We build welding cells for makers of seat frames and farm machinery, and we buy in the robots. We want our own: a floor-standing six-axis arc welding arm, complete with wire feeder and torch. Cabinet and welding source exist already.

1. Carry 10 kg at the tool flange, torch included, with its centre of mass up to 100 mm ahead of the flange and 50 mm off its axis.
2. Reach at least 1.7 m from the waist axis to the wrist centre, and turn 300° at the waist.
3. Speeds of at least 140°/s on the three main axes and 300°/s on the three wrist axes.
4. Return to a taught point within 0.1 mm, approached from the same side.
5. Our frames have 250 mm openings. With the wrist straight, the last 500 mm of the arm, with torch and cables, must enter and roll ±180° inside one. The wrist must bend ±120°.
6. Weld with 1.2 mm wire at 250 A, 60 % duty. Welding voltage must not reach the arm.
7. Fixed faces: four M16 anchors on a 320 mm square; tool flange ISO 9409-1-50-4-M6.
8. The cabinet gives 200 V three-phase, 24 V for brakes and valves, 42 V for the feeder and 5 V for signals, through two size 16 B connectors of 40 poles. Every axis must hold when power fails, and positions must survive it.
9. Total mass at most 260 kg, for our lifting gear.
10. Spatter and grinding dust are constant. The main joints must be greased without dismantling.
11. A runaway past the end of travel at waist, shoulder or elbow must not scrap a main structural part.
12. 1,500 arms a year, at a works cost of about €14,000 without cabinet.

We are a machine builder with a foundry supplier. Our boring head ends at 100 mm diameter, and we cannot heat-treat light alloys ourselves.

**Design reasoning**

**What the load asks of each axis**

1. The shoulder is worst with the arm stretched level. I estimate 25 kg of upper arm at 0.35 m, 32 kg of elbow and feeder at 0.85 m, 13 kg of forearm at 1.41 m, and 12 kg of wrist and load at 1.9 m. That is 9.81 × 77 = about 760 N m. At 140°/s (2.44 rad/s) it takes 1.9 kW.
2. The elbow holds about 240 N m in the same pose. The wrist's bend axis lies 100 mm behind the flange, so it holds 98 N × 0.206 m = 20 N m. From the load, roll sees the same at most, and twist sees 98 × 0.05 = 5 N m.

**Getting the torch cable through a 250 mm opening**

3. The cable runs inside forearm and wrist. Laid outside, at 54 mm from the roll axis, half a turn over 500 mm needs 28 mm of slack. Unwound, that sags about 72 mm and puts the cable's outside at 133 mm radius, where 125 is allowed. Inside, the outermost point is the edge of the drive cover, at 110 mm.
4. The feeder sits behind the elbow on the forearm's line, so the cable enters straight. On the floor it would save 3.4 kg on the elbow, but the wire would be pushed along the whole arm.
5. The wrist hangs on one cheek. A fork would add a second bearing and more mass at the far end. The bend reducer's crossed rollers bear 130 N m, and the load puts about 22 N m on them.
6. The twist drive must leave the middle free. A housed motor has a solid shaft and would sit beside the 82 mm ring with another gear stage. I use frameless rings for motor, brake and encoder on a shaft of 18 mm bore. A fixed acetal liner of 15 mm bore keeps the 14 mm cable off the shaft.

**Links: 770 mm up, 945 mm out**

7. The shoulder stands 150 mm ahead of the waist axis. Upper arm 770, rise 230 and forearm 945 give 150 + 770 + √(230² + 945²) = 1,893 mm.
8. Base and turret are cast iron: they stand close to the waist axis, and iron is cheap. The links beyond are aluminium A356. In iron, the elbow and forearm castings alone (about 10 and 8 kg) would add some 330 N m at the shoulder, for 1,090 against a rating of 1,000.

**Six drives from few motor sizes**

9. Cost settles this: five housed motors come in three sizes. Plain hobbed gears lie ahead of the reducers, which divide their backlash, so no ground and adjusted gears are needed behind them.

| Axis | Motor | Total ratio | Rated N m | Top speed |
|---|---|---|---|---|
| Waist | 2.5 kW | 4 × 36 = 144 | 980 | 165°/s |
| Shoulder | 2.5 kW | 141 | 1,000 | 165°/s |
| Elbow | 1.2 kW | 126 | 400 | 175°/s |
| Roll | 400 W | 52/28 × 51 = 94.7 | 60 | 350°/s |
| Bend | 400 W | 80 | 40 | 340°/s |
| Twist | frameless, 0.5 N m | 50 | 11 | 520°/s |

10. The main axes have cycloidal reducers with built-in main bearings. The wrist axes have strain wave units on preloaded crossed rollers. The roll unit's bearing takes 580 N m, against about 170 from forearm and load.
11. The waist swings about 120 kg m² at full stretch. 980 N m gives 8 rad/s², so 140°/s is reached in 0.3 s.
12. Twelve M10 screws and three 12 mm diamond pins join the upper arm to the shoulder reducer. If the pins took the whole 2,500 N m peak on their 104 mm circle, each would bear 16 kN, or about 220 MPa on its relieved section.
13. The bend motor lies along the forearm and drives through a mitre pair and a 1:1 belt. The mitre box slides in slots to tension the belt.

**A runaway costs one pin**

14. Waist, shoulder and elbow each stop on a stepped 42CrMo4 pin with a urethane sleeve. At the shoulder, peak torque puts 2,500 / 0.148 = 17 kN on it. The 22 mm stem folds at about 22³/6 × 800 / 35 = 41 kN, before the seat yields at an estimated 55 kN. The pin is then drawn and renewed.

**Keeping 250 A off the arm**

15. An 8 mm phenolic laminate disc separates torch mount and flange. The screws sit in insulating bushes, and each side has its own blind dowel, so no metal joins mount and flange. The torch body is laminate too. The feeder stands on a 4 mm laminate pad with bushed screws.

**Seventeen leads through a turning waist**

16. They pass a steel tube of 52 mm bore. Clamps low in the base and on the turret leave about half a metre free to take the ±170° twist.
17. Five end on the turret. Nine hang in sleeved loops at shoulder and elbow, and climb the upper arm under a sheet cover. Welding lead, gas and feeder lead have a hose of their own, with free loops at shoulder and elbow. Four cells and a fused board keep the encoder counts.

**Making**

- Base, turret and the six A356 links: sand cast, the hollow ones round cores, with 1.5° draft on most drawn walls. The forearm root is then turned, and the others are milled. At 1,500 a year, patterns for pieces this large cost far less than metal dies.
- The reducer seats of waist, shoulder and elbow, and the 110 mm motor seats of waist and shoulder, exceed the boring head, so they are finished by grinding. Beyond the elbow, close-fitting bores stay below 100 mm: 97, 85 and 64.
- The carriers' recesses, 170 mm in the base and 150 and 110 mm in the upper arm, only guide a link onto its screws, with 0.15 mm of play, so milling is enough.
- Brackets, panel, cover, shields and clamp bars: laser-cut S235, bent where needed. No press tools.
- Spur gears: 16MnCr5, hobbed and case-hardened. Shafts and stop pins: 42CrMo4, turned and ground.
- Forearm covers and mitre box: milled 6061. Torch neck: bent C260 tube.
- Bought: motors, reducers, bearings, seals, belt, mitre gears, connectors, feeder and contact tip.

**Assembly and service**

1. Bolt the base to its stand and bond the cable tube into it. Lower the turret on with its reducer, and screw the carrier from below. Add the waist motor.
2. Fit shoulder reducer and motor, then the upper arm, then the elbow with its drive.
3. Build bend drive, root, roll unit and collar onto the forearm, and bolt it to the elbow. The roll motor follows from behind, turned until its pinion meshes.
4. Build the wrist on the bench and mount it. Draw its leads through the forearm, plug them in and clip them.
5. Lay in the rest of the harness, then fit its clamps and covers, the base clamp from below, and the connector panel.
6. Add feeder and torch. The neck nut with its sleeve passes the bent neck first and the nose ring last; they are then glued together.

**Check against the brief**

1. Load: met in drive torque; 760 N m against 1,000 at the shoulder, 240 against 400 at the elbow, and 20, 20 and 5 against 60, 40 and 11 at the wrist. Three bearings are ordered to suit: the shoulder's and elbow's for about 870 and 350 N m when the waist starts with 980 N m, and the twist unit's for 98 N × 0.127 m = 12.5 N m. The waist reducer's is ordered for 760 + 82 × 9.81 × 0.15 = 880 N m of tilt, which is the arm at rest; when the shoulder starts with 1,000 N m it takes at least 1,000 + 120 = 1,120, so that order must be raised. Tilt at peak torque is still to be checked for all four.
2. Reach and waist: met, 1,893 mm against 1,700 and 340° against 300°.
3. Speed: met by gearing, at least 165°/s against 140 and 340°/s against 300. The motors of the three main axes are ordered for 4,000 rpm, as 3,000 would turn the waist at only 3,000 × 6 / 144 = 125°/s. The twist motor is ordered for 4,400, and the roll motor runs at 5,525 of its 6,000.
4. Repeatability: to be tested. Waist gear backlash alone is 0.16/84/36 × 1,893 = 0.10 mm at the wrist when the load reverses. That is the whole limit, so the 0.08 mm by which each tooth is thinned must come down, unless the arm is shown to settle on the same flank every time.
5. Opening: met, 220 mm swept against 250. Roll is ±200° against ±180°, and bend ±140° against ±120°. The torch cable bows at only about 45 mm radius at full bend; its life is to be tested.
6. Welding: feeder and tip suit 1.2 mm wire; current path rated 400 A at pin and terminals; torch heating and insulation to be tested.
7. Fixed faces: met, four 18 mm holes on a 320 mm square, and four M6 on a 50 mm circle round a 31.5 mm recess.
8. Supply: open on the brakes' current, and on the 400 W motors' brakes, which must hold up to 20/80 = 0.25 N m but are ordered without a torque, so that order must name at least twice as much, 0.5 N m; otherwise met, with battery-backed encoders and brakes on all six axes; the shoulder's carries 760/141 = 5.4 N m, and the elbow's 240/126 = 1.9 N m. A worn brake of just that size would let the arm fall on someone, so the motors are ordered with brakes for twice as much, 10.8 and 3.8 N m; their current is still to be checked against the 24 V supply. All 40 power poles are used, so none is spare.
9. Mass: met, 228 kg against 260.
10. Dust: seals to be tested. Greasing: met for waist, shoulder, elbow and the roll gears, each through an outside nipple; the roll reducer, bend and twist are greased at assembly only.
11. Runaway: to be tested; by calculation the shoulder's pin folds at 41 kN before its seat yields at 55, and the elbow's at 22 before 34. The waist's iron seat is still to be worked out. Above about 1,080 MPa the shoulder's pin would outlast its seat, so the bar must be ordered with an upper limit of strength.
12. Cost: not costed, so €14,000 isn't shown; bought parts and castings have to be quoted for 1,500 a year, and the machining timed. Shared motors, hobbed gears, sand castings and flat sheet serve it.

Open before release: the six A356 links carry stops or wrist loads and are bought in the T6 state; as cast they yield at roughly half the load, and the stop seats would give before the pins, so the foundry must confirm T6. The hose's rotary inlet is no stock item; a maker has to be found for it. 
The clamp bracket in the base can only be unscrewed with the arm off the floor, and the waist carrier's screws are reached from below too. On a hoist that would put a fitter's hands under 228 kg, so assembly and service each need a stand, bolted to the floor, that holds the base by its four anchors. It isn't in the model yet, and its legs, welds and floor bolts are still to be calculated. It is to be a 20 mm S235 plate, 600 mm square with a 260 mm square opening, on four 700 mm legs of 80 × 5 mm square tube at its corners. Its four holes are tapped M16, so that the anchors are tightened from above. With the arm over a corner, the shoulder's peak and the weight put 2,500 / (0.32 × √2) + 560 = 6,100 N on an anchor, 141 mm from its leg, which bends the plate at about 6,100 × 141 / (170 × 20² / 6) = 76 MPa. Nobody reaches under before all four anchors are tight.

design.py (build123d, millimetres) builds the pieces and their assembly, and ends with product, the parts list, where each made piece names the folder of its shop programs. Its other words: bodies: what moves as one, the first standing still; joins: how the copies of a body hold; joints: a tree, each at 0 in the pose drawn; holds_by: the pair that keeps a setting, or hand, or load; couples: gears, screws, belts and cables; cables: drawn only; order: each copy with the way it comes from, and how far; show: about six seconds of the product at work; stands: false if it is held, hung or bolted down; mounted: what a wall, door or bench holds; carries: the load of its use; yearly: how many are made in a year; spec: the ratings, loads, sizes and flows of such a product; drives: what moves each axis; tools: tool points with their payload; tolerances: datums, sizes and fits that matter, by piece. Part 1 of 5:

FILE: design.py
"""Six-axis arc welding arm for 10 kg, with a hollow wrist, a wire feeder and a MIG torch."""
import math
from bisect import bisect
from collections import defaultdict, namedtuple
from functools import cache
from itertools import accumulate

from build123d import *


def polar(radius, angle, centre=(0, 0)):
    return (centre[0] + radius * math.cos(math.radians(angle)), centre[1] + radius * math.sin(math.radians(angle)))


def heading(start, end):
    return math.degrees(math.atan2(end[1] - start[1], end[0] - start[0]))


def ring(diameter, count, start=0, centre=(0, 0)):
    return [polar(diameter / 2, start + 360 * k / count, centre) for k in range(count)]


def grid(firsts, seconds, centre=(0, 0)):
    return [(centre[0] + a, centre[1] + b) for a in firsts for b in seconds]


def corners(a0, a1, b0, b1):
    return [(a0, b0), (a1, b0), (a1, b1), (a0, b1)]


def disc(centre, radius):
    """A circle, written like a rounded rectangle: from, to, from, to, corner radius."""
    return (centre[0] - radius, centre[0] + radius, centre[1] - radius, centre[1] + radius, radius)


def grown(area, by):
    return tuple(size + way * by for size, way in zip(area, (-1, 1, -1, 1, 1)))


class Side(namedtuple("Side", "way level")):
    """A face square to an axis: the way it looks and its coordinate. Points on it are the other two coordinates."""

    def under(self, depth):
        return Side(self.way, self.level - depth if self.way[0] == "+" else self.level + depth)

    def back(self):
        return Side({"+": "-", "-": "+"}[self.way[0]] + self.way[1], self.level)

    def point(self, on):
        k = "XYZ".index(self.way[1])
        return Vector(*on[:k], self.level, *on[k:])

    def plane(self, on=(0, 0), angle=0):
        origin = self.point(on)
        return Plane(origin, self.point(polar(1, angle, on)) - origin, origin - self.under(1).point(on))

    def at(self, on=(0, 0), angle=0):
        return self.plane(on, angle).location


# ---------------------------------------------------------------- axes and pose
SHOULDER_X, SHOULDER_Z = 150, 525  # J1 to J2
ARM = 770  # J2 to J3
RISE = 230  # J3 to the J4 line
FOREARM = 945  # along J4 to the wrist centre, which reaches 1893 from J1
HAND = 100  # wrist centre to the tool flange
LEAN, DIP, ROLL, BEND = -1, 34, 49, 22  # upper arm from upright, forearm below level, J4, J5
CENTRE, SHOULDER, ELBOW, SPINDLE, WRIST = (0, 0), (SHOULDER_X, SHOULDER_Z), (0, ARM), (0, RISE), (FOREARM, 0)

AT_BASE = Location()
AT_ARM = Pos(SHOULDER_X, 0, SHOULDER_Z) * Rot(0, LEAN, 0)
AT_ELBOW = AT_ARM * Pos(0, 0, ARM) * Rot(0, DIP - LEAN, 0)
AT_FORE = AT_ELBOW * Pos(0, 0, RISE) * Rot(ROLL, 0, 0)
AT_WRIST = AT_FORE * Pos(FOREARM, 0, 0) * Rot(0, BEND, 0)
AT_TOOL = AT_WRIST * Side("+X", HAND).at()

# ---------------------------------------------------------------- standards
DRAFT = 1.5
LEAD_IN = 0.5
EDGE_BREAK = 0.3  # on cut edges that a hand meets; on the milled castings it is cut but not drawn
O_RING_LEAD_IN, LIP_LEAD_IN = (0.9, 2.5), (0.5, 1.4)  # rise and length of the 20 degree cones that seals pass over
PLAY, WIDE_PLAY = 0.04, 0.15  # off the diameter of a pilot, and of one over 100 across that only guides a link onto its screws
MESH_PLAY = 0.03  # h6 in H7, on the pilots of motors and reducer cases, which set a gear mesh
GRIP, SNUG = 0.02, 0.01  # interference of a ground shaft or a pin's p6 shank, and of a bearing's rings
END_FLOAT = 0.1  # behind a bearing in a blind seat, so that the cover never clamps the balls
GLAND, GLAND_WIDTH = 1.5, 2.6  # the room that an O-ring of 2 cord is squeezed into
DRILL_POINT = 140
Thread = namedtuple("Thread", "pitch clearance counterbore head key")
METRIC = {3: Thread(0.5, 3.4, 6.5, 5.5, 2.5), 4: Thread(0.7, 4.5, 8, 7, 3), 5: Thread(0.8, 5.5, 10, 8.5, 4),
          6: Thread(1, 6.6, 11, 10, 5), 8: Thread(1.25, 9, 14, 13, 6), 10: Thread(1.5, 11, 17.5, 16, 8),
          12: Thread(1.75, 13.5, 20, 18, 10)}
Race = namedtuple("Race", "bore outer width")
TAIL_BEARING = IDLER_BEARING = Race(10, 19, 5)  # 6800
CAP_BEARING, ROTOR_BEARING = Race(12, 24, 6), Race(25, 32, 4)  # 6901, 6705
TUBE_SEAL, CAP_SEAL = Race(60, 80, 8), Race(12, 22, 5)  # DIN 3760
ROLL_SEAL, MOTOR_SEAL, FLANGE_SEAL = Race(40, 47, 4), Race(24, 32, 4), Race(21, 29, 4)  # narrow grease seals of the G series
WASHER_4, WASHER_6, WASHER_8, WASHER_10 = Race(4.3, 9, 0.8), Race(6.4, 12, 1.6), Race(8.4, 16, 1.6), Race(10.5, 20, 2)  # ISO 7089
IDLER_WASHER, ROLL_PINION_WASHER = Race(4.3, 12, 1), Race(4.3, 16, 1.2)
P_CLIP, P_CLIP_BAND, P_CLIP_WIDTH, P_CLIP_SCREW = 8, 1.2, 10, 12  # the last from the bundle's axis
MARK, MARK_DEPTH = 3, 2  # at zero, a 3 gauge blade drops into a notch on each side of the joint
DIAMOND_LAND, DIAMOND_WAIST = 1 / 3, 0.7  # of a diamond pin's diameter: the width of its two lands, and across its relief
DIAMOND_PLAY = 0.02  # f7 on its lands
PIN_POSITION, HUB_PIN_POSITION = 0.03, 0.08  # the zone in which the axis of a pin's hole lies; in the arm's hubs the pilots' play allows more
SPOT_FACE = 12  # round the M6 holes for cable clips, which come blanked
Key = namedtuple("Key", "width height length sunk")
KEY_4, KEY_5, KEY_6 = Key(4, 4, 10, 2.5), Key(5, 5, 16, 3), Key(6, 6, 20, 3.5)  # DIN 6885 A

# ---------------------------------------------------------------- motors and reducers
Servo = namedtuple("Servo", "flange plate pilot spigot circle screw body cap collar shoulder shaft reach key tap")
BIG_SERVO = Servo(flange=130, plate=13, pilot=110, spigot=5, circle=145, screw=8, body=165, cap=42,
                  collar=25, shoulder=8, shaft=19, reach=35, key=KEY_6, tap=8)
MID_SERVO = Servo(flange=90, plate=9, pilot=80, spigot=5, circle=100, screw=6, body=145, cap=38,
                  collar=20, shoulder=8, shaft=16, reach=30, key=KEY_5, tap=5)
SMALL_SERVO = Servo(flange=60, plate=5, pilot=50, spigot=5, circle=70, screw=4, body=95, cap=28,
                    collar=15, shoulder=14, shaft=11, reach=26, key=KEY_4, tap=4)
Reducer = namedtuple("Reducer", "ratio carrier bore outer pilot flange_from flange_to length circle screw sunk bolts bolt seal dowels dowel")
J1_REDUCER = Reducer(ratio=36, carrier=170, bore=84, outer=250, pilot=199, flange_from=35, flange_to=59, length=73,
                     circle=226, screw=10, sunk=0, bolts=ring(140, 9), bolt=12, seal=104, dowels=[], dowel=0)
J2_REDUCER = Reducer(ratio=141, carrier=150, bore=32, outer=208, pilot=168, flange_from=7, flange_to=32, length=70,
                     circle=188, screw=10, sunk=11, bolts=ring(52, 3) + ring(90, 3, -25) + ring(90, 3) + ring(90, 3, 25), bolt=10, seal=38,
                     dowels=ring(104, 3, 60), dowel=12)
J3_REDUCER = Reducer(ratio=126, carrier=110, bore=27, outer=159, pilot=126, flange_from=7, flange_to=27, length=65,
                     circle=143, screw=8, sunk=9, bolts=ring(72, 8, 22.5), bolt=10, seal=57, dowels=ring(90, 2), dowel=10)
CARRIER_SUNK, CASE_SCREWS, CASE_START = 4, 12, 15
HUB_DOWEL_LENGTH, HUB_DOWEL_ROOM = 34, 0.5  # the pins of a hub are captive between the floors of two blind holes
INPUT_LENGTH = 62  # of the input gears of J2 and J3
# the three wrist axes have strain wave units, which are free of backlash and run on preloaded crossed rollers
J4_RATIO, J5_RATIO, J6_RATIO = 50, 80, 50
J4_UNIT, J4_HUB, J4_INPUT, J4_FLANGE, J4_FLANGE_THICK = Race(36, 115, 57.5), 97, 54, 147, 11
J4_HUB_SCREWS, J4_FLANGE_SCREWS, J4_INPUT_SCREWS = ring(72, 12), ring(132, 12, 15), ring(47, 6)
J5_UNIT, J5_OUTPUT, J5_COVER, J5_SCREWS, J5_SUNK = 85, 52, 60, ring(74, 10), 8

# ---------------------------------------------------------------- gears and belts
Gear = namedtuple("Gear", "module teeth backlash")  # backlash: off each tooth; every mesh lies ahead of a reducer
J1_PINION, CENTRE_GEAR, MITRE = Gear(2, 21, 0.08), Gear(2, 84, 0.08), Gear(1.5, 20, 0.045)
J4_PINION, J4_IDLER, J4_WHEEL = (Gear(1.25, teeth, 0.05) for teeth in (28, 41, 52))
MITRE_BACK, MITRE_LENGTH, MITRE_BORE = 22, 12, 11.02  # from the cone's apex; along the bore; 11 H7 at its widest
Belt = namedtuple("Belt", "teeth driven")
DRIVE_TEETH, J5_BELT = 24, Belt(80, 24)
BELT_PITCH, BELT_WIDTH, BELT_BACK, BELT_LAND, BELT_TOOTH = 5, 9, 1.17, 0.57, 2.06  # HTD 5M; back and land from the pitch line
GROOVE, PULLEY_WIDTH, PULLEY_FLANGE = 3.1, 12, 42
SLACKEN, TIGHTEN = 4.5, 1.5  # how far the mitre box slides in its slots


def pitch_radius(teeth):
    return teeth * BELT_PITCH / (2 * math.pi)


def span(belt):
    """The distance between the two shafts of a belt."""
    driven, drive = pitch_radius(belt.driven), pitch_radius(DRIVE_TEETH)
    free = belt.teeth * BELT_PITCH - math.pi * (driven + drive)
    return (free + math.sqrt(free ** 2 - 8 * (driven - drive) ** 2)) / 4


def apart(one, other):
    return one.module * (one.teeth + other.teeth) / 2


def tip(gear):
    return gear.module * (gear.teeth + 2)


# ---------------------------------------------------------------- base
FOOT, FOOT_THICK, BASE_RADIUS, BASE_WALL, BOX_HALF = 380, 25, 147, 15, 114
FLOOR, BASE_TOP, BASE_CEILING, BASE_BACK = Side("-Z", 0), Side("+Z", 265), Side("-Z", 243), Side("-X", -196)
ANCHORS, ANCHOR_HOLE, ANCHOR_SINK = grid((-160, 160), (-160, 160)), 18, 2  # for M16; the drill runs out into a cast countersink
BASE_PADS, LIFTING_HOLES = (Side("-Y", -152), Side("+Y", 152)), grid((-28, 28), [84])  # for M12 swivel eyes
LIFTING_SEAT, PAD_POCKETS = 36, [(-50, -6, 112, 160, 9), (6, 50, 112, 160, 9)]
BASE_WINDOW = (-80, 80, 50, 230)
J1_SEAT, J1_BOLT_SEAT = BASE_TOP.under(CARRIER_SUNK), BASE_CEILING.under(2)
TUBE_BORE, TUBE_FLANGE, TUBE_FLANGE_THICK, TUBE_LENGTH = 52, 98, 5, 128
TUBE_BUSH, TUBE_BUSH_FLANGE, TUBE_BUSH_SEAT = Race(50, 70, 19), 76, 4
WAIST_HOLE, WAIST_CLAMP, WAIST_CLAMP_AT, WAIST_CLAMP_FACE = 88, 60, (12, 62), Side("-X", -72)
WAIST_STRAP, STRAP_SEAT, STRAP_SCREWS = (-118, -82, -118, 118, 6), FLOOR.under(12), grid((-109, -91), (-108, 108))
Lead = namedtuple("Lead", "d lane")  # its place in the waist, which it keeps in the harness
POWER_LEADS = [*map(Lead, (10, 10, 7, 6, 6, 4), grid((-6, 6), [16]) + grid((-10.5, -3.5, 3.5, 10.5), [3.4]))]
ENCODER_LEADS = [*map(Lead, (5, 5, 5, 5, 5, 4), grid((-19, 19), [9]) + grid((-10.5, -3.5, 3.5, 10.5), [-3.4]))]
WELD_LEAD, GAS_TUBE, FEEDER_LEAD = Lead(12, (0, -15)), Lead(6, (-20, -3)), Lead(6, (20, -3))
TURRET_EARTH_LEAD, ELBOW_EARTH_LEAD = Lead(4, (-14, 17)), Lead(4, (14.5, 0))
J1_STOP = (160, -10)
STOP_BLOCK, STOP_FOOT, STOP_BLOCK_AT = (50, 18, 50), (66, 150, 18), (-J1_STOP[0], -J1_STOP[1])
STOP_BLOCK_SCREWS, STOP_BLOCK_DOWELS, STOP_BLOCK_GRIP = grid((-12, 12), (-61, 61)), grid([0], (-36, 36)), 8
STOP_BLOCK_DOWEL, STOP_DOWEL_LENGTH, STOP_SLOT = 12, 32, 14  # one dowel enters a hole, and the other a slot that points at it
BASE_DOWELS = [(STOP_BLOCK_AT[0] + x, STOP_BLOCK_AT[1] + y) for x, y in STOP_BLOCK_DOWELS]
PANEL, PANEL_THICK, PANEL_SCREWS = (-104, 104, 30, 256, 8), 5, grid((-93, 93), (42, 143, 244))
PANEL_FACE = BASE_BACK.under(-PANEL_THICK)
SOCKETS, SOCKET_HOLES = [(-22, 76), (-22, 130)], grid((-51.5, 51.5), (-16, 16))  # housing size 16 B
SOCKET_SCREWS = [(y + a, z + b) for y, z in SOCKETS for a, b in SOCKET_HOLES]
WELD_SOCKET, GAS_INLET, GREASE_INLET, BATTERY, EARTH = (58, 76), (58, 126), (68, 149), (30, 200), (66, 104)
BATTERY_HOLES = grid((-43, 43), (-20, 20))
BATTERY_SCREWS = [(BATTERY[0] + a, BATTERY[1] + b) for a, b in BATTERY_HOLES]
BOARD, BOARD_AT, BOARD_HOLES, STANDOFF = (56, 60, 1.6), (-49, 192), grid((-23, 23), (-25, 25)), 10
BOARD_HOLE, BOARD_PLUGS = 3.2, 19
BOARD_SCREWS = [(BOARD_AT[0] + a, BOARD_AT[1] + b) for a, b in BOARD_HOLES]
BOARD_SEAT = BASE_BACK.under(STANDOFF).back()

# ---------------------------------------------------------------- turret
TURRET_FOOT, DECK = Side("-Z", J1_SEAT.level + J1_REDUCER.flange_to), Side("+Z", 395)
TURRET_RADIUS, DRUM_RADIUS = 135, 117
DRUM_FACE, J2_MOTOR_SEAT = Side("-Y", -53), Side("+Y", 28)
J2_CASE_SEAT, J2_FLOOR, GEAR_CEILING = DRUM_FACE.under(15), DRUM_FACE.under(57), TURRET_FOOT.under(51)
J1_MOTOR = (-apart(J1_PINION, CENTRE_GEAR), 0)
CENTRE_GEAR_SEAT, CENTRE_GEAR_WIDTH, CENTRE_GEAR_BORE, CENTRE_GEAR_SCREWS = Side("+Z", 348), 20, 76, ring(94, 6)
J1_PINION_LENGTH, J1_PINION_GRIP = 38, 27.5
J2_STOP, J3_STOP = polar(148, 94), polar(119, 22.5)  # on the upper arm, and on the elbow
# A stop's stem bears the drive's peak torque (15, 17 and 8 kN) and has folded in a crash (by 41, 40 and 22 kN)
# before the seat of its shank yields (J2 at 55 kN, J3 at 34)
Stop = namedtuple("Stop", "shank depth stem reach grip", defaults=[2 * GRIP])
J1_PIN, J2_PIN, J3_PIN = Stop(25, 55, 18, 35, 0.03), Stop(38, 64, 22, 50, 0.055), Stop(25, 55, 16, 40)  # grey iron bears less grip; the wide seat loses more when warm
STOP_ROOT, STOP_SLEEVE, STOP_SLEEVE_LENGTH = 2, 35, 30
STOP_VENT = 0.2  # a flat along the shank lets the air out of the blind seat; it faces away from the joint's axis
WEB_FRONT, HORN_TIP, HORN_TOP = 190, -12, 494  # the faces that the J2 stop meets
J1_INLET, J1_OUTLET, J1_OUTLET_SEAT, J2_GREASE = polar(36, 135), (26, 52), DECK.under(8), polar(76, 90, SHOULDER)
TURRET_EARTH, LUG_LENGTH = (-80, 73), 14
BRACKET_THICK, BRACKET_BEND = 5, 5
GUIDE_X, GUIDE_Y, GUIDE_HEIGHT = (-108, 34), (-148, -68), 58  # the harness bracket
GUIDE_WINDOW = (GUIDE_X[0] + 14, GUIDE_X[1] - 10, DECK.level + 20, DECK.level + GUIDE_HEIGHT - 6, 10)
GUIDE_SCREWS, GUIDE_SADDLES = grid((-48, -30), [-96]), [(-2, -130), (-72, -130)]
RELIEF_X, RELIEF_Y, RELIEF_Z = (-58, 38), (68, 110), DECK.level + 52  # the lead bracket, on the motors' side
RELIEF_FACE, RELIEF_WINDOW = Side("-Y", RELIEF_Y[0]), (-28, 28, RELIEF_Z - 12, RELIEF_Z + 12, 12)
RELIEF_SCREWS = [(x, -y) for x, y in GUIDE_SCREWS]
J1_GRIPPED = [POWER_LEADS[0]._replace(lane=(-6, 1)), ENCODER_LEADS[0]._replace(lane=(-19, -5))]
J2_GRIPPED = [POWER_LEADS[1]._replace(lane=(6, 1)), ENCODER_LEADS[1]._replace(lane=(19, 1))]
EARTH_GRIPPED = TURRET_EARTH_LEAD._replace(lane=(-16, 6))
RELIEF_GRIPS = [disc((x, RELIEF_Z - z), d / 2) for d, (x, z) in (*J1_GRIPPED, *J2_GRIPPED, EARTH_GRIPPED)]

# ---------------------------------------------------------------- upper arm: z along it, y across
HUB_RADIUS, HEAD_RADIUS = 106, 77
ARM_ROWS = [  # z, x from, x to, y from, y to, fullness inboard and outboard, y of the widest line
    (-HUB_RADIUS, -106, 106, -140, -68, (5, 2.6), -84), (20, -105, 105, -142, -68, (5, 2.6), -84),
    (110, -82, 82, -146, -69, (4.5, 3), -92), (190, -59, 59, -148, -71, (4.5, 3.6), -104),
    (280, -50, 50, -148, -74, (4.5, 4), -110), (480, -49, 49, -151, -87, (4.5, 4), -118),
    (590, -52, 52, -161, -102, (4.5, 3.6), -128), (680, -61, 61, -173, -117, (4.5, 3), -134),
    (760, -77, 77, -177, -118, (5, 2.8), -131), (ARM + HEAD_RADIUS, -77, 77, -177, -118, (5, 2.8), -131)]
ARM_ROOM_ROWS = [
    (70, -80, 80, -132, -80, (4, 2.8), -96), (120, -67, 67, -135, -80, (4, 3), -99), (190, -48, 48, -138, -81, (4, 3.6), -106),
    (280, -40, 40, -138, -84, (4, 4), -111), (480, -39, 39, -140, -97, (4, 4), -118), (590, -41, 41, -143, -111, (4, 4), -126),
    (670, -48, 48, -148, -125, (4, 4), -136), (722, -56, 56, -160, -127, (4, 3), -140)]
HUB_SEAT, HEAD_SEAT, ARM_LAND = Side("+Y", -66), Side("+Y", -116), Side("-Y", -170)
HUB_BOLT_SEAT, HUB_RECESS, HEAD_BOLT_SEAT = Side("-Y", -106), 110, ARM_LAND.under(11)
HUB_WASHER = Race(10.5, 18, 1.6)  # ISO 7092
HEAD_ROOM, HEAD_ROOM_DEPTH = 52, 35  # for grease
J2_SEAT, J3_SEAT = HUB_SEAT.under(CARRIER_SUNK), HEAD_SEAT.under(CARRIER_SUNK)
LAND_HALF, LAND_Z, LAND_HOLES = 33, (150, 684), (-26, 26)
CHANNEL, CHANNEL_DEPTH = (-19, 19, 186, 650, 10), 19
CORE_HOLES = [(0, 250), (0, 520)]
COVER_Z, COVER_THICK = (284, 558), 2
COVER_SCREWS = grid(LAND_HOLES, (296, 421, 546))
SADDLE_Z, BAR_Z = (166, 668), (268, 574)
SHIELD, SHIELD_SLOTS = (-66, 14), (-42, -18)  # the lead shields at both ends of the cover, measured from their saddles
Pillar = namedtuple("Pillar", "size across height stud socket")
SHIELD_PILLAR, BOARD_PILLAR = Pillar(5, 8, 35, 10, 10), Pillar(3, 5.5, STANDOFF, PANEL_THICK, 6)
HOSE, HOSE_X, BAR_THICK, CLAMP_HEIGHT = 34, -68, 6, 58
CLAMP_WIDTH, CLAMP_GRIP, SADDLE_THICK = 30, 44, 2

# ---------------------------------------------------------------- elbow: x along the forearm, z toward the J4 line
ELBOW_RADIUS, CASE_HALF, CASE_BOTTOM = 88, 81, 74
ELBOW_FACE, J3_MOTOR_SEAT = Side("-Y", -107), Side("+Y", -28)
J3_CASE_SEAT, J3_FLOOR = ELBOW_FACE.under(14), ELBOW_FACE.under(55)
CASE_BACK, CASE_FRONT, J4_MOTOR_SEAT = Side("-X", 72), Side("+X", 160), Side("-X", 120)
CASE_FLOOR, CASE_TOP = Side("+X", 133), Side("+Z", RISE + CASE_HALF - 4)
COLLAR_PLATE, COLLAR_FRONT, COLLAR_ACROSS = Side("+X", 172), Side("+X", 209), 168
J4_MOTOR_ANGLE = 288
IDLER = polar(apart(J4_WHEEL, J4_IDLER), J4_MOTOR_ANGLE, SPINDLE)
J4_MOTOR = polar(apart(J4_IDLER, J4_PINION), J4_MOTOR_ANGLE, IDLER)
J4_SEAT, J4_INPUT_X, WHEEL_BACK, IDLER_X = COLLAR_PLATE.under(2), 155, Side("-Z", 137), 135.5
WHEEL_WIDTH, IDLER_WIDTH, J4_PINION_LENGTH, WHEEL_SLEEVE = 10, 12, 14, 10
IDLER_LIP, STUD_FOOT, STUD_DEPTH = IDLER_WIDTH - 2 * IDLER_BEARING.width, 12, 12
J4_PORT_SEAT, J4_INLET, J4_OUTLET = Side("+Y", CASE_HALF - 2), (141, RISE), (141, J4_MOTOR[1])
GUARD, GUARD_SEAT = Race(30, 34, 122), Side("-X", 108)
COLLAR_SCREWS, COLLAR_SCREW_SEAT = ring(134, 8, -22.5, SPINDLE)[:6], Side("-X", 120)
PLATE_SCREWS, COLLAR_DOWELS = [(-66, 120), (-11, 82), (48, 98), (71, 146)], [(-46, 96), (67, 172)]
COLLAR_PIN, COLLAR_PIN_SUNK = (6, 16), 9  # one round, and one relieved toward it
ELBOW_SADDLE, LEAD_HOLE = (14, 112), (32, RISE)
LEAD_WINDOW = disc(LEAD_HOLE, 17.5)  # its grommet grips the leads before they twist in J4
J5_GRIPPED = [POWER_LEADS[4]._replace(lane=(9, 0)), ENCODER_LEADS[4]._replace(lane=(-9, 0))]
J6_GRIPPED = [POWER_LEADS[5]._replace(lane=(3, 0)), ENCODER_LEADS[5]._replace(lane=(-3, 0))]
WRIST_EARTH_LEAD = Lead(3, (0, 6))
LEAD_GRIPS = [disc((LEAD_HOLE[0] - x, RISE + z), d / 2) for d, (z, x) in (*J5_GRIPPED, *J6_GRIPPED, WRIST_EARTH_LEAD)]
ELBOW_EARTH = (20, -62)
J3_GREASE = polar(55, 0)
ELBOW_CLIP_HOLES = [(CASE_TOP.under(12), grid([86], (-44, 44))), (Side("-Y", -91), [(131, 82)])]
BLOCK, BLOCK_AT, BLOCK_INLET, BLOCK_SCREWS = (66, 76, 62), (112, 0), 37, grid((100, 124), [0])  # the welding terminal block
SWIVEL, SWIVEL_WIDTH, SPOUT, SPOUT_ANGLE = 46, 36, 40, 208  # its rotary inlet keeps the hose inboard of the upper arm
SPOUT_TURN, SPOUT_LEAN = 15, 5  # the hose has turned it so far from the start of its range; the spout leans outboard
SPOUT_AXIS = Pos(0, 0, SWIVEL_WIDTH / 2) * Rot(0, -SPOUT_LEAN, 0)
FEEDER_SEAT, FEEDER_X, FEEDER_HALF = Side("+Y", 60), (-108, 20), 52
FEEDER_PAD, FEEDER_BUSH, BUSH_FLANGE = 4, Race(8.2, 12, 8.5), Race(8.2, 22, 3)  # insulate the live feeder from the arm
BRACKET_SEAT = FEEDER_SEAT.under(-FEEDER_PAD)
MOUNT_SCREWS, FEEDER_SCREWS = ring(110, 4, 45, SPINDLE), grid((-90, 0), (-30, 30), (0, RISE))
FEEDER_MOTOR = (-45, RISE)
FEED_ROLLS = grid((-21, 21), (-16, 16), FEEDER_MOTOR)

# ---------------------------------------------------------------- forearm: x along J4, the cheek toward -y
ROOT_X, TAPER_X, SEAM_X, ROOT_DIAMETER, SEAM_DIAMETER = 195, 227, 335, 136, 104
SEAM_PILOT, SEAM_FLANGE, SEAM_SCREWS = 62, 12, ring(78, 8, 22.5)
FLARE_X, FLARE_BLEND, TUBE_END, STEP_END = (465, 543), 25, 745, 841
FORE_HALF, FORE_WALL, FORE_FALL, STEP_Y = 47, 7, 8, -21
FORE_BACK, CHEEK_FACE, CHEEK_INSIDE = Side("-X", SEAM_X), Side("-Y", -92), Side("+Y", -47)
CHEEK_FLOOR, LID_THICK = CHEEK_FACE.under(7), 9
LID_FACE, LID_SUNK, LID_BEVEL = CHEEK_FACE.under(-LID_THICK), 4.5, 4
J5_SEAT, PULLEY_SEAT, BELT_ROOM = CHEEK_INSIDE.under(26), CHEEK_FLOOR.under(-0.5), PULLEY_FLANGE / 2 + 3
J5_MITRE, J5_MOTOR = (FOREARM - span(J5_BELT), 0), (-56, 0)
MITRE_SEAT, MITRE_SHIM = Side("-Y", J5_MOTOR[0] + MITRE_BACK), Race(10.1, 13, 0.5)
J5_MOTOR_SEAT = Side("-X", J5_MITRE[0] - MITRE_BACK - SMALL_SERVO.shoulder)
MOTOR_ROOM, MOTOR_ROOM_HALF, EAR_X, EAR_HALF = (625, 835), 31.5, (793, 826), 41.5
EAR_SEAT, EAR_SCREWS = CHEEK_FLOOR.under(12), grid((803, 819), (-36.5, 36.5))
CAP, CAP_PILOT, CAP_SCREWS = Race(CAP_SEAL.outer, 50, 6), 34, ring(42, 4, 45)
LID_JOINT, LID_GAP, LID_STRIP = 773, 1.6, 2
MOTOR_LID_SCREWS, GEAR_LID_SCREWS = grid((569, 662, 755), (-38, 38)), grid((783, 852, 921), (-38, 38))
CONDUIT, CLIP_LINE = 36, 12
ROOT_CLIP_HOLES = [(Side("+Y", 62), [(CLIP_LINE, 243)]), (Side("+Y", 51.5), [(CLIP_LINE, 315)])]
FOREARM_CLIP_SEAT, FOREARM_CLIP = Side("+Z", 42), (681, CLIP_LINE)
LEAD_NOTCH, LEAD_NOTCH_AT = 14, (-12, -21)  # lets the wrist's leads out beside the conduit
STEP_FACE, STEP_CLIP = Side("+Y", STEP_Y), (STEP_END - 12, -24 - P_CLIP_SCREW)

# ---------------------------------------------------------------- wrist: x along J6, y along J5
RING_RADIUS, DISC_RADIUS = 41, 42
RING_BACK, RING_FRONT, DISC_SEAT, DISC_FACE = Side("-X", 30), Side("+X", 71), Side("-Y", -45), Side("+Y", -31)
DISC_PILOT, DISC_SUNK = 3, 5.5
DISC_DOWEL, *DISC_SCREWS = ring(40, 8)
WRIST_EARTH, WRIST_EARTH_SUNK = (-4, -31), 3
DISC_CLIP_SEAT, DISC_CLIP = DISC_FACE.under(1.5), (-5, P_CLIP_SCREW)  # grips the leads on the axis of J5
SPRING_X, REAR_BEARING_X, ENCODER_X, BRAKE_X, STATOR_X, FRONT_BEARING_X, J6_UNIT_X = 32, 33, 37.5, 42, 55, 69, 74
J6_ENCODER, J6_BRAKE, J6_MOTOR, J6_UNIT = Race(27, 48, 4), Race(36, 60, 9), Race(33, 60, 10), Race(22, 80, 18)
J6_BORE, J6_OUTPUT, J6_SCREWS, J6_CASE_WIDTH = 18, Race(36, 60, 6), ring(71, 8, 22.5), 16  # the output's width is its pilot's
GENERATOR, GENERATOR_Z = Race(J6_UNIT.bore, 40, 6.5), 5
CAN, CAN_SPIGOT, CAN_DOWEL = 64, 54, (0, 36)  # the stator housing
BEARING_LIP, BRAKE_FLATS = 30, 34
WAVE_WASHER, WAVES, WAVE_HEIGHT = Race(28.5, 31.7, 0.4), 4, 1.2  # its 60 N outweigh the wave generator's thrust of 43 N
READER_SEAT, BRAKE_SEAT = RING_BACK.under(3.2), RING_BACK.under(5)
READER_SCREWS = [polar(20.5, angle) for angle in (140, 340)]  # spaced unevenly, so that the wires meet their drillings
BRAKE_SCREWS = [polar(27, angle) for angle in (20, 98, 262)]
Plug = namedtuple("Plug", "d thread place outlet")  # outlet: the way that its elbow points
POWER_PLUG, ENCODER_PLUG = J6_PLUGS = Plug(12, 10, polar(27, 240), 122), Plug(10, 8, polar(27, 120), 238)  # neither fits the other's socket
SOCKET_STUD, PLUG_HEIGHT, PLUG_OUTLET = 6, 12, 10
LINER, LINER_FLANGE, LINER_SCREWS = Race(15, 17.2, 3), 49, ring(43, 2, 90)  # the width is its flange's
FLANGE, FLANGE_RECESS, FLANGE_FLOOR, FLANGE_DOWEL = Race(LINER.outer + 0.2, 63, 8), 31.5, -6, (25, 0)  # ISO 9409-1-50-4-M6
TOOL_SCREWS, FLANGE_SCREWS = ring(50, 4, 45), ring(50, 8, 22.5)

# ---------------------------------------------------------------- torch: z from the flange face
MOUNT_DIAMETER, INSULATOR_END, MOUNT_GRIP, MOUNT_END, CLAMP_RING_END = 70, 8, 19, 56, 64
TOOL_BUSH, TOOL_BUSH_FLANGE = Race(6.2, 8, 15), Race(6.2, 15.5, 2)  # its sleeve reaches 4 into the insulator
MOUNT_DOWEL, DOWEL_REACH = (-FLANGE_DOWEL[0], 0), 4  # flange and mount each have a dowel of their own, blind in the insulator
CLAMP_RING_SCREWS, NIP = ring(58, 4), 0.3  # the body's flange stands proud of the mount, so that the ring clamps it
TORCH_DIAMETER, TORCH_FLANGE, TORCH_END, RING_NUT_END, SLEEVE_END, NOSE_END = 46, 50, 146, 158, 208, 224
TORCH_SEAT, BODY_DOWEL, NECK_DOWEL, SOCKET_KEY = Side("+Z", MOUNT_END - 4), (0, 20), (11.2, 0), 140.5  # clock the torch
SOCKET_HEAD, SOCKET_START, SOCKET_SHOULDER, SOCKET_END = 34, 60, 135, 178
TORCH_CABLE, PIN_THREAD, PIN_START, PIN_SEAL, PIN_SHOULDER, PIN_END = 14, 12, 40, 70, 76, 88
CONE, CONE_TAPER, CONE_START, CONE_COLLAR, CONE_END, CONE_SHANK = 17, 7 / 24, 164, 184, 199, 20
NECK_NUT, NUT_START, NUT_END, NOSE_SPIGOT, PASSAGE_END = 36, 161, 189, 21, 130
NOSE_BORE, NOSE_GAP = 17.8, 3  # the nose ring passes the sleeved bend, and keeps this gap from the live cone
RING_THREAD, BUSH_THREAD, NOZZLE_THREAD = 30, 16, 22  # fine threads
AIR_SEAT, AIR_PORT = Side("-X", -15.5), (0, 100)
NECK, NECK_WALL, NECK_START, NECK_STRAIGHT, NECK_RADIUS, NECK_ANGLE, NECK_TAIL = 14, 3, 186, 189, 50, 60, 22
NECK_SLEEVE, HOLDER_COLLAR = 16, 19
HOLDER_THREAD, HOLDER_STUD, RUN_OUT = 10, 15, 2.5
NECK_RELIEF, NECK_TAPPED, NECK_DRILLED = 3, 17.5, 20.5  # depths from the neck's end
BUSH_START, NOZZLE_START, BUSH_END, HOLDER_LENGTH, NOZZLE_LENGTH, NOZZLE = 4, 6, 19, 40, 62, 25
NECK_END = Pos(-NECK_RADIUS, 0, NECK_START + NECK_STRAIGHT) * Rot(0, -NECK_ANGLE, 0) * Pos(NECK_RADIUS, 0, NECK_TAIL)
AT_TIP = AT_TOOL * NECK_END


# ================================================================ shapes
def section(x, y0, y1, z0, z1, fullness, mid):
    """A superellipse across X, widest at height mid. Fullness above and below: 2 is an ellipse, 6 nearly square.
    Top and bottom fall away from the middle, which is their draft."""
    centre, half, halves = (y0 + y1) / 2, (y1 - y0) / 2, []
    for high, power in zip((z1 - mid, z0 - mid), fullness):
        turns, fall = [k * math.pi / 400 for k in range(401)], math.copysign(half * math.tan(math.radians(DRAFT)), high)
        fine = [Vector(x, centre + half * math.copysign(abs(math.cos(t)) ** (2 / power), math.cos(t)),
                       mid + (high - fall * abs(math.cos(t)) ** (2 / power)) * round(math.sin(t), 12) ** (2 / power)) for t in turns]
        run = [0, *accumulate((b - a).length for a, b in zip(fine, fine[1:]))]
        spots = [(bisect(run, run[-1] * k / 12) - 1, run[-1] * k / 12) for k in range(1, 12)]
        points = [fine[i] + (fine[i + 1] - fine[i]) * ((s - run[i]) / (run[i + 1] - run[i])) for i, s in spots]
        ways = [Vector(0, 0, math.copysign(run[-1] / 12, way * high)) for way in (1, -1)]
        halves.append(Edge.make_spline([fine[0], *points, fine[-1]], ways, parameters=list(range(13)), scale=False))
    return Wire(halves)


def barrel(row, depth):
    """Rows that close an end as a barrel about Z."""
    x, y0, y1, z0, z1, fullness, mid = row
    rows = []
    for wide in (0.12, 0.2, 0.3, 0.4, 0.5, 0.6, 0.7, 0.8, 0.87, 0.93, 0.97, 0.99, 1):
        high = 1 - (1 - wide) ** 4 * 1.3
        rows.append((x + depth * (1 - math.sqrt(1 - wide * wide)), y0 * wide, y1 * wide,
                     mid + (z0 - mid) * high, mid + (z1 - mid) * high, fullness, mid))
    return rows


def flowing(rows, plane, count):
    """A smooth solid through the rows, resampled at even steps on curves that never overshoot them."""
    flat = [(*row[:5], *row[5], row[6]) for row in rows]
    gaps = [math.hypot(b[0] - a[0], max(abs(v - u) for u, v in zip(a[1:5], b[1:5]))) for a, b in zip(flat, flat[1:])]
    rates = [[(v - u) / gap for u, v in zip(a, b)] for a, b, gap in zip(flat, flat[1:], gaps)]
    inner = [[2 * p * q / (p + q) if p * q > 0 else 0 for p, q in zip(a, b)] for a, b in zip(rates, rates[1:])]
    slopes, outlines = [rates[0], *inner, rates[-1]], []
    for i in range(count):
        s, k = i * sum(gaps) / (count - 1), 0
        while k < len(gaps) - 1 and s > gaps[k]:
            s, k = s - gaps[k], k + 1
        t, h = s / gaps[k], gaps[k]
        row = [(1 + 2 * t) * (1 - t) ** 2 * a + t * (1 - t) ** 2 * h * p + t * t * (3 - 2 * t) * b + t * t * (t - 1) * h * q
               for a, b, p, q in zip(flat[k], flat[k + 1], slopes[k], slopes[k + 1])]
        outlines.append(plane * section(*row[:5], row[5:7], row[7]))
    return Solid.make_loft(outlines)


def outline(side, points, radius=0):
    """A polygon on a side, with one corner radius or a list of them."""
    plane = side.plane()
    local = [plane.to_local_coords(side.point(p)) for p in points]
    if sum(a.cross(b).Z for a, b in zip(local, local[1:] + local[:1])) < 0:
        return outline(side, points[::-1], radius[::-1] if isinstance(radius, list) else radius)
    with BuildSketch(plane) as sketch:
        Polygon(*[(p.X, p.Y) for p in local], align=None)
        for corner, size in zip(local, radius if isinstance(radius, list) else [radius] * len(local)):
            if size:
                fillet(vertices().sort_by_distance(corner)[0], size)
    return sketch.sketch


def patches(side, areas):
    """Rounded rectangles and circles on a side, run together."""
    plane = side.plane()
    with BuildSketch(plane) as sketch:
        for a0, a1, b0, b1, radius in areas:
            with Locations(plane.to_local_coords(side.point(((a0 + a1) / 2, (b0 + b1) / 2)))):
                if math.isclose(a1 - a0, 2 * radius) and math.isclose(b1 - b0, 2 * radius):
                    Circle(radius)
                elif math.isclose(a1 - a0, 2 * radius):
                    SlotOverall(b1 - b0, a1 - a0, rotation=90)
                elif math.isclose(b1 - b0, 2 * radius):
                    SlotOverall(a1 - a0, b1 - b0)
                else:
                    RectangleRounded(a1 - a0, b1 - b0, radius)
    return sketch.sketch


def lobe(side, one, other):
    """Two discs on a side, and what lies between their tangents."""
    plane, radii = side.plane(), (one[4], other[4])
    centres = [tuple(plane.to_local_coords(side.point((a0 + r, b0 + r))))[:2] for a0, _, b0, _, r in (one, other)]
    way = math.degrees(math.atan2(centres[1][1] - centres[0][1], centres[1][0] - centres[0][0]))
    wrap = math.degrees(math.acos((radii[0] - radii[1]) / math.dist(*centres)))
    with BuildSketch(plane) as sketch:
        with BuildLine():
            arcs = [ThreePointArc(*[polar(radius, way + turn, centre) for turn in (wrap, middle, -wrap)])
                    for radius, centre, middle in zip(radii, centres, (180, 0))]
            for end in (0, 1):
                Line(arcs[0] @ end, arcs[1] @ end)
        make_face()
    return sketch.sketch


def drafted(parting, points, radius, out, back=0, edge=0):
    """A cast block that tapers away from its parting, one way or both, with rounded end edges."""
    with BuildPart() as block:
        for side, height in ((parting, out), (parting.back(), back)):
            if height:
                extrude(outline(side, points, radius), amount=height, taper=DRAFT)
            if height and edge:
                fillet(faces().sort_by(Axis((0, 0, 0), side.plane().z_dir))[-1].edges(), edge)
    return block.part


def spun(profile, axis="Z", centre=CENTRE):
    """A body of revolution from points (radius, place along the axis) or (radius, place, corner radius)."""
    with BuildPart() as body:
        revolve(outline(Side("-Y", 0), [p[:2] for p in profile], [sum(p[2:]) for p in profile]), Axis.Z)
    return Side("+" + axis, 0).at(centre) * body.part


def steps(start, *lengths):
    """Half the outline of a stepped shaft or bore: each step is (diameter, where it ends)."""
    points = []
    for diameter, end in lengths:
        points += [(diameter / 2, start), (diameter / 2, end)]
        start = end
    return points


def seal_track(diameter, start, end):
    """Half the outline of a lip seal's track, with its lead-in at the end."""
    rise, length = LIP_LEAD_IN
    points = [(diameter / 2, start), (diameter / 2, end - math.copysign(length, end - start)), (diameter / 2 - rise, end)]
    return sorted(points, key=lambda point: point[1])


def half_tooth(module, teeth, backlash, radius):
    """Half the angle of a 20 degree involute tooth at a radius."""
    pitch, pressure = module * teeth / 2, math.radians(20)
    rolled = math.acos(min(1, pitch * math.cos(pressure) / radius))
    thick = module * math.pi / 2 - backlash
    return math.degrees(thick / (2 * pitch) + math.tan(pressure) - pressure - math.tan(rolled) + rolled)


def tooth_gap(module, teeth, backlash):
    """The gap between two teeth, centred on +X."""
    # each flank is an arc through three points of the involute
    pitch = module * teeth / 2
    root, top = pitch - 1.25 * module, pitch + 1.1 * module
    foot = max(root, pitch * math.cos(math.radians(20)))
    with BuildSketch() as gap:
        with BuildLine():
            ends = []
            for way in (1, -1):
                low, *flank = [polar(r, way * (180 / teeth - half_tooth(module, teeth, backlash, r))) for r in (root, foot, pitch, top)]
                ThreePointArc(*flank)
                if foot > root:
                    Line(low, flank[0])
                ends.append((low, flank[-1]))
            Line(ends[0][0], ends[1][0])
            Polyline(ends[0][1], (top + module, 0), ends[1][1])
        make_face()
    return gap.sketch


# ================================================================ features, each called inside a BuildPart
Cut = namedtuple("Cut", "kind side points size depth")
CUTS = []  # the machined features, in the order built; the programs are written from them


def blend(shape, radius):
    """Adds a shape to a casting, with a fillet where the two meet."""
    add(shape)
    fillet(edges(Select.NEW), radius)


def sink(side, points, profile):
    """Takes out a round hollow at each point; the profile is (radius, depth) from the mouth to the axis."""
    hollow = spun([(0, 0), *[(radius, -depth) for radius, depth in profile]])
    with Locations(*[side.at(p) for p in points]):
        add(hollow, mode=Mode.SUBTRACT)


def point_of(diameter):
    return diameter / 2 / math.tan(math.radians(DRILL_POINT / 2))


def faced(*sides):
    """These sides of the body are milled flat."""
    CUTS.extend(Cut("face", side, [], 0, 0) for side in sides)


def recessed(side, points, diameter, depth):
    CUTS.append(Cut("recess", side, points, diameter, depth))
    sink(side, points, [(diameter / 2, 0), (diameter / 2, depth), (0, depth)])


def bored(side, points, diameter, depth, o_ring=False):
    """An H7 seat with a lead-in, which is long and shallow if an O-ring passes it."""
    CUTS.append(Cut("bore", side, points, diameter, depth))
    CUTS.append(Cut("cone" if o_ring else "lead-in", side, points, diameter, 0))
    rise, length = O_RING_LEAD_IN if o_ring else (LEAD_IN, LEAD_IN)
    sink(side, points, [(diameter / 2 + rise, 0), (diameter / 2, length), (diameter / 2, depth), (0, depth)])


def drilled(side, points, diameter, depth, kind="drill"):
    CUTS.append(Cut(kind, side, points, diameter, depth))
    sink(side, points, [(diameter / 2, 0), (diameter / 2, depth), (0, depth + point_of(diameter))])


def reamed(side, points, diameter, depth):
    drilled(side, points, diameter, depth, "ream")


def tap_drill(size):
    return round(size - METRIC[size].pitch + 0.01, 1)


def tapped(side, points, size, depth):
    CUTS.append(Cut("tap", side, points, size, depth))
    core, bottom = tap_drill(size), depth + 2 * METRIC[size].pitch
    sink(side, points, [(size / 2, 0), (size / 2, depth), (core / 2, depth), (core / 2, bottom), (0, bottom + point_of(core))])


def counterbored(side, points, size, depth, sunk):
    recessed(side, points, METRIC[size].counterbore, sunk)
    drilled(side.under(sunk), points, METRIC[size].clearance, depth - sunk)


def pocketed(side, areas, depth):
    CUTS.append(Cut("pocket", side, areas, 0, depth))
    extrude(patches(side, areas), amount=depth, dir=-side.plane().z_dir, mode=Mode.SUBTRACT)


def grease_port(side, point, length):
    tapped(side, [point], 6, 8)
    if length > 10:
        drilled(side, [point], tap_drill(6), length)


def clip_holes(places, sunk):
    for side, points in places:
        recessed(side.under(-sunk), points, SPOT_FACE, sunk)
        tapped(side, points, 6, 9)


def drive_room(side, one, other, depth):
    CUTS.append(Cut("lobe", side, [one, other], 0, depth))
    extrude(lobe(side, one, other), amount=depth, dir=-side.plane().z_dir, mode=Mode.SUBTRACT)


def zero_mark(side, start, end, depth=MARK_DEPTH):
    (a0, a1), (b0, b1) = map(sorted, zip(start, end))
    pocketed(side, [(a0 - MARK / 2, a1 + MARK / 2, b0 - MARK / 2, b1 + MARK / 2, MARK / 2)], depth)


def hub_dowel_holes(side, reducer, centre=CENTRE):
    reamed(side, [(centre[0] + a, centre[1] + b) for a, b in reducer.dowels], reducer.dowel, HUB_DOWEL_LENGTH / 2 + HUB_DOWEL_ROOM)


def servo_screws(servo, centre=CENTRE):
    return ring(servo.circle, 4, 45, centre)


def case_screws(reducer, centre=CENTRE):
    return ring(reducer.circle, CASE_SCREWS, CASE_START, centre)


def servo_flange(side, centre, servo, thread):
    """The motor's flange squeezes an O-ring into the recess round its pilot."""
    recessed(side, [centre], servo.pilot + 2 * GLAND_WIDTH, GLAND)
    tapped(side, servo_screws(servo, centre), servo.screw, thread)


def servo_seat(side, centre, servo, passage, depth, thread):
    servo_flange(side, centre, servo, thread)
    bored(side.under(GLAND), [centre], servo.pilot, servo.spigot + 0.5 - GLAND)
    recessed(side.under(servo.spigot + 0.5), [centre], passage, depth - servo.spigot - 0.5)

def through_seat(side, floor, centre, servo, thread):
    """A motor's seat that is bored from the gear room's floor, in one set-up with the seat of what it drives."""
    mouth = side.under(GLAND)
    servo_flange(side, centre, servo, thread)
    bored(floor, [centre], servo.pilot, abs(mouth.level - floor.level) + 0.5)
    CUTS.append(Cut("lead-in", mouth, [centre], servo.pilot, 0))
    sink(mouth, [centre], [(servo.pilot / 2 + LEAD_IN, 0), (servo.pilot / 2 - LEAD_IN, 2 * LEAD_IN), (0, 2 * LEAD_IN)])


def turned(outside, inside=None, edge=LEAD_IN):
    """Revolves an outline about Z, both lists rising in z; every square outer corner gets a lead-in."""
    sharp = outside + (inside or [(0, outside[0][1]), (0, outside[-1][1])])[::-1]
    profile = []
    for before, here, after in zip(sharp[-1:] + sharp, sharp, sharp[1:] + sharp):
        into, out = (Vector(here) - Vector(before)), (Vector(after) - Vector(here))
        size = min(edge, 0.4 * into.length, 0.4 * out.length)
        if here[0] > 0 and size > 0.1 and into.normalized().cross(out.normalized()).Z > 0.999:
            profile += [tuple(Vector(here) - into.normalized() * size)[:2], tuple(Vector(here) + out.normalized() * size)[:2]]
        else:
            profile.append(here)
    CUTS.append(Cut("turn", None, profile, 0, 0))
    add(spun(profile))


def hobbed(gear, start, width):
    """Spur teeth about Z, one of them on +X."""
    CUTS.append(Cut("hob", Side("-Z", start), [], gear, width))
    gap = Solid.extrude(tooth_gap(*gear).face(), (0, 0, width))
    with Locations((0, 0, start)), PolarLocations(0, gear.teeth, 180 / gear.teeth):
        add(gap, mode=Mode.SUBTRACT)


def pulley_outline(teeth, start):
    """The rim of a belt pulley about Z, with a groove on +X."""
    radius = pitch_radius(teeth) - BELT_LAND
    with BuildSketch(Plane.XY.offset(start)) as rim:
        Circle(radius)
        with PolarLocations(radius, teeth):
            SlotOverall(2 * BELT_TOOTH + 0.2, GROOVE, mode=Mode.SUBTRACT)
        fillet(vertices().filter_by(lambda corner: math.hypot(corner.X, corner.Y) > radius - 0.01), 0.4)
    return rim.sketch


def keyway(bore, key, start, length):
    reach = bore / 2 + key.height - key.sunk + 0.3
    CUTS.append(Cut("keyway", Side("-Z", start), [(reach, 0)], key.width, length))
    extrude(outline(Side("+Z", start), corners(0, reach, -key.width / 2, key.width / 2)), amount=length, mode=Mode.SUBTRACT)


def keyseat(shaft, key, middle):
    slot = (-key.width / 2, key.width / 2, middle - key.length / 2, middle + key.length / 2, key.width / 2)
    pocketed(Side("+X", shaft / 2 + 0.5), [slot], key.sunk + 0.5)


def plate(side, area, thickness):
    extrude(patches(side, [area]), amount=thickness, dir=side.plane().z_dir)


def cut_out(side, areas, thickness):
    """Openings that the laser cuts with the outline."""
    extrude(patches(side, areas), amount=thickness, dir=-side.plane().z_dir, mode=Mode.SUBTRACT)


def holes(points, size):
    return [disc(p, METRIC[size].clearance / 2) for p in points]


# ================================================================ base
@cache
def base_skin():
    top, low = BASE_TOP.level, FOOT_THICK - 2 * ANCHOR_SINK
    dimple = [(0, low), (ANCHOR_HOLE / 2 - ANCHOR_SINK, low), (ANCHOR_HOLE / 2 + ANCHOR_SINK, FOOT_THICK), (0, FOOT_THICK)]
    with BuildPart() as skin:
        add(spun([(0, 0), (BASE_RADIUS, 0), (BASE_RADIUS - 7, top), (0, top)]))
        blend(drafted(FLOOR.back(), corners(BASE_BACK.level - 24, 0, -BOX_HALF, BOX_HALF), 12, top), 20)
        blend(drafted(FLOOR.back(), corners(-62, 62, BASE_PADS[0].level, BASE_PADS[1].level), 10, 175, edge=4), 5)
        blend(drafted(FLOOR.back(), corners(-FOOT / 2, FOOT / 2, -FOOT / 2, FOOT / 2), 18, FOOT_THICK, edge=4), 8)
        split(bisect_by=BASE_BACK.plane(), keep=Keep.BOTTOM)
        add([spun(dimple, "Z", anchor) for anchor in ANCHORS], mode=Mode.SUBTRACT)
    return skin.part


@cache
def base_room():
    inner, top = BASE_RADIUS - BASE_WALL, BASE_CEILING.level
    with BuildPart() as room:
        add(spun([(0, -10), (inner, -10), (inner - 7, top, 8), (0, top)]))
        add(drafted(Side("+Z", -10), corners(-180, 0, BASE_WALL - BOX_HALF, BOX_HALF - BASE_WALL), 16, top + 10, edge=6))
        extrude(outline(BASE_BACK.under(30), corners(*BASE_WINDOW), 12), amount=40)
    return room.part


def make_base():
    with BuildPart() as base:
        add(base_skin())
        add(base_room(), mode=Mode.SUBTRACT)
        faced(FLOOR, BASE_TOP, BASE_BACK)
        drilled(FLOOR, ANCHORS, ANCHOR_HOLE, FOOT_THICK)
        recessed(BASE_CEILING.under(-1), J1_REDUCER.bolts, 22, 3)
        bored(BASE_TOP, [CENTRE], J1_REDUCER.carrier, CARRIER_SUNK)
        recessed(J1_SEAT, [CENTRE], J1_REDUCER.seal, GLAND)
        bored(J1_SEAT.under(GLAND), [CENTRE], TUBE_FLANGE, TUBE_FLANGE_THICK - GLAND)
        recessed(J1_SEAT.under(TUBE_FLANGE_THICK), [CENTRE], WAIST_HOLE, 14)
        drilled(J1_SEAT, J1_REDUCER.bolts, METRIC[J1_REDUCER.bolt].clearance, 18)
        tapped(BASE_TOP, [(STOP_BLOCK_AT[0] + x, STOP_BLOCK_AT[1] + y) for x, y in STOP_BLOCK_SCREWS], 10, 20)
        reamed(BASE_TOP, BASE_DOWELS, STOP_BLOCK_DOWEL, STOP_DOWEL_LENGTH / 2 + 1)
        tapped(BASE_BACK, PANEL_SCREWS, 6, 13)
        pocketed(FLOOR, [grown(WAIST_STRAP, 1)], STRAP_SEAT.level)
        tapped(STRAP_SEAT, STRAP_SCREWS, 6, 13)
        for pad in BASE_PADS:
            pocketed(pad, PAD_POCKETS, 8)
            recessed(pad, LIFTING_HOLES, LIFTING_SEAT, 4)
            tapped(pad.under(4), LIFTING_HOLES, 12, 29)
    return base.part


def make_cable_tube():
    with BuildPart() as tube:
        turned(steps(0, (TUBE_FLANGE - PLAY, TUBE_FLANGE_THICK), (TUBE_SEAL.bore, TUBE_LENGTH)), steps(0, (TUBE_BORE, TUBE_LENGTH)), 1)
        tapped(Side("-Z", 0), [J1_INLET], 6, TUBE_FLANGE_THICK + 2)
    return tube.part


def make_waist_bracket():  # holds the leads half a metre ahead of the turret's clamps, so that they twist 340 degrees a metre
    (y, z), x, t, top, half = WAIST_CLAMP_AT, WAIST_CLAMP_FACE.level, BRACKET_THICK, STRAP_SEAT.level, WAIST_CLAMP / 2 + 12
    with BuildPart() as bracket:
        plate(STRAP_SEAT, WAIST_STRAP, t)
        angle = [(WAIST_STRAP[1], top - t), (x + t, top - t), (x + t, z + half), (x, z + half), (x, top), (WAIST_STRAP[1], top)]
        extrude(outline(Side("+Y", y), angle, [0, BRACKET_BEND + t, 0, 0, BRACKET_BEND, 0]), amount=half, both=True)
        cut_out(WAIST_CLAMP_FACE, [disc(WAIST_CLAMP_AT, WAIST_CLAMP / 2)], t)
        cut_out(STRAP_SEAT.back(), holes(STRAP_SCREWS, 6), t)
    return bracket.part


@cache
def stop_block_skin():
    (length, width, height), (_, reach, thick) = STOP_BLOCK, STOP_FOOT
    with BuildPart() as skin:
        add(drafted(FLOOR.back(), corners(-STOP_FOOT[0] / 2, STOP_FOOT[0] / 2, -reach / 2, reach / 2), 6, thick, edge=2))
        blend(drafted(Side("+Z", thick - 1), corners(-length / 2, length / 2, -width / 2, width / 2), 3, height - thick + 1, edge=2), 4)
    return skin.part


def make_stop_block():
    length, top, foot = STOP_BLOCK[0], Side("+Z", STOP_BLOCK[2]), Side("+Z", STOP_FOOT[2])
    (hole, (x, y)), half = STOP_BLOCK_DOWELS, (STOP_BLOCK_DOWEL + PLAY) / 2
    with BuildPart() as block:
        add(stop_block_skin())
        faced(FLOOR)
        counterbored(foot, STOP_BLOCK_SCREWS, 10, foot.level, foot.level - STOP_BLOCK_GRIP)
        reamed(foot, [hole], STOP_BLOCK_DOWEL, foot.level + 1)
        pocketed(foot, [(x - half, x + half, y - STOP_SLOT / 2, y + STOP_SLOT / 2, half)], foot.level + 1)
        zero_mark(top, (-length / 2, 0), (6, 0))
    return block.part


def make_stop_pin(stop=J1_PIN):  # takes up a crash by bending its stem, and is then drawn and renewed
    stem = stop.stem / 2
    with BuildPart() as pin:
        turned(steps(-stop.depth, (stop.shank + stop.grip, 0), (stop.stem, stop.reach)), edge=1)
        fillet(edges().filter_by(GeomType.CIRCLE).sort_by_distance((stem, 0, 0))[0], STOP_ROOT)
        CUTS.append(Cut("root", None, [(stem, 0)], STOP_ROOT, 0))
        tapped(Side("+Z", stop.reach), [CENTRE], 8, 14)
        pocketed(Side("+X", stop.shank / 2 + 0.5), [grown((0, 0, -stop.depth, 0, 0), 6)], STOP_VENT + 0.5)
    return pin.part


def make_shoulder_stop_pin():
    return make_stop_pin(J2_PIN)


def make_elbow_stop_pin():
    return make_stop_pin(J3_PIN)


def make_connector_panel():
    with BuildPart() as panel:
        plate(BASE_BACK, PANEL, PANEL_THICK)
        cut_out(PANEL_FACE, [(y - 41, y + 41, z - 17.5, z + 17.5, 3) for y, z in SOCKETS], PANEL_THICK)
        cut_out(PANEL_FACE, [disc(WELD_SOCKET, 12), disc(GAS_INLET, 7), disc(GREASE_INLET, 5), disc(BATTERY, 7)], PANEL_THICK)
        cut_out(PANEL_FACE, holes(PANEL_SCREWS, 6), PANEL_THICK)
        tapped(PANEL_FACE, SOCKET_SCREWS + BATTERY_SCREWS + [EARTH], 4, PANEL_THICK + 2)
        tapped(PANEL_FACE, BOARD_SCREWS, 3, PANEL_THICK + 2)
    return panel.part


def make_backup_board():  # fuses the cells' 6 V on its way to the encoders
    with BuildPart() as board:
        with BuildSketch():
            Rectangle(*BOARD[:2])
            with Locations(*BOARD_HOLES):
                Circle(BOARD_HOLE / 2, mode=Mode.SUBTRACT)
        extrude(amount=BOARD[2])
    return board.part


# ================================================================ turret
@cache
def turret_skin():
    foot, deck, face, back = TURRET_FOOT.level, DECK.level, DRUM_FACE.level, J2_MOTOR_SEAT.level
    parting = Side("-Y", 0)
    web = [(44, foot - 20), (WEB_FRONT, foot - 20), (WEB_FRONT, 403), (236, 468), SHOULDER,
           (70, HORN_TOP), (HORN_TIP, HORN_TOP), (HORN_TIP, HORN_TOP - 28), (44, 436)]
    with BuildPart() as skin:
        add(spun([(0, foot - 40), (TURRET_RADIUS, foot - 40), (TURRET_RADIUS, deck - 32, 10), (118, deck - 10, 10), (0, deck - 3)]))
        blend(drafted(parting, web, 12, 47, 23, 8), 10)
        blend(spun([(0, foot), (52, foot), (86, deck - 24, 10), (86, deck), (0, deck)], "Z", J1_MOTOR), 3)
        blend(spun([(0, face), (DRUM_RADIUS - 1.5, face), (DRUM_RADIUS, 0), (DRUM_RADIUS - 2, back, 16), (0, back)], "Y", SHOULDER), 4)
        add(drafted(parting, corners(-62, -16, foot + 40, deck + 20), 8, 110, 110, 4).split(DECK.plane(), Keep.BOTTOM))
        split(bisect_by=TURRET_FOOT.plane(), keep=Keep.BOTTOM)
    return skin.part
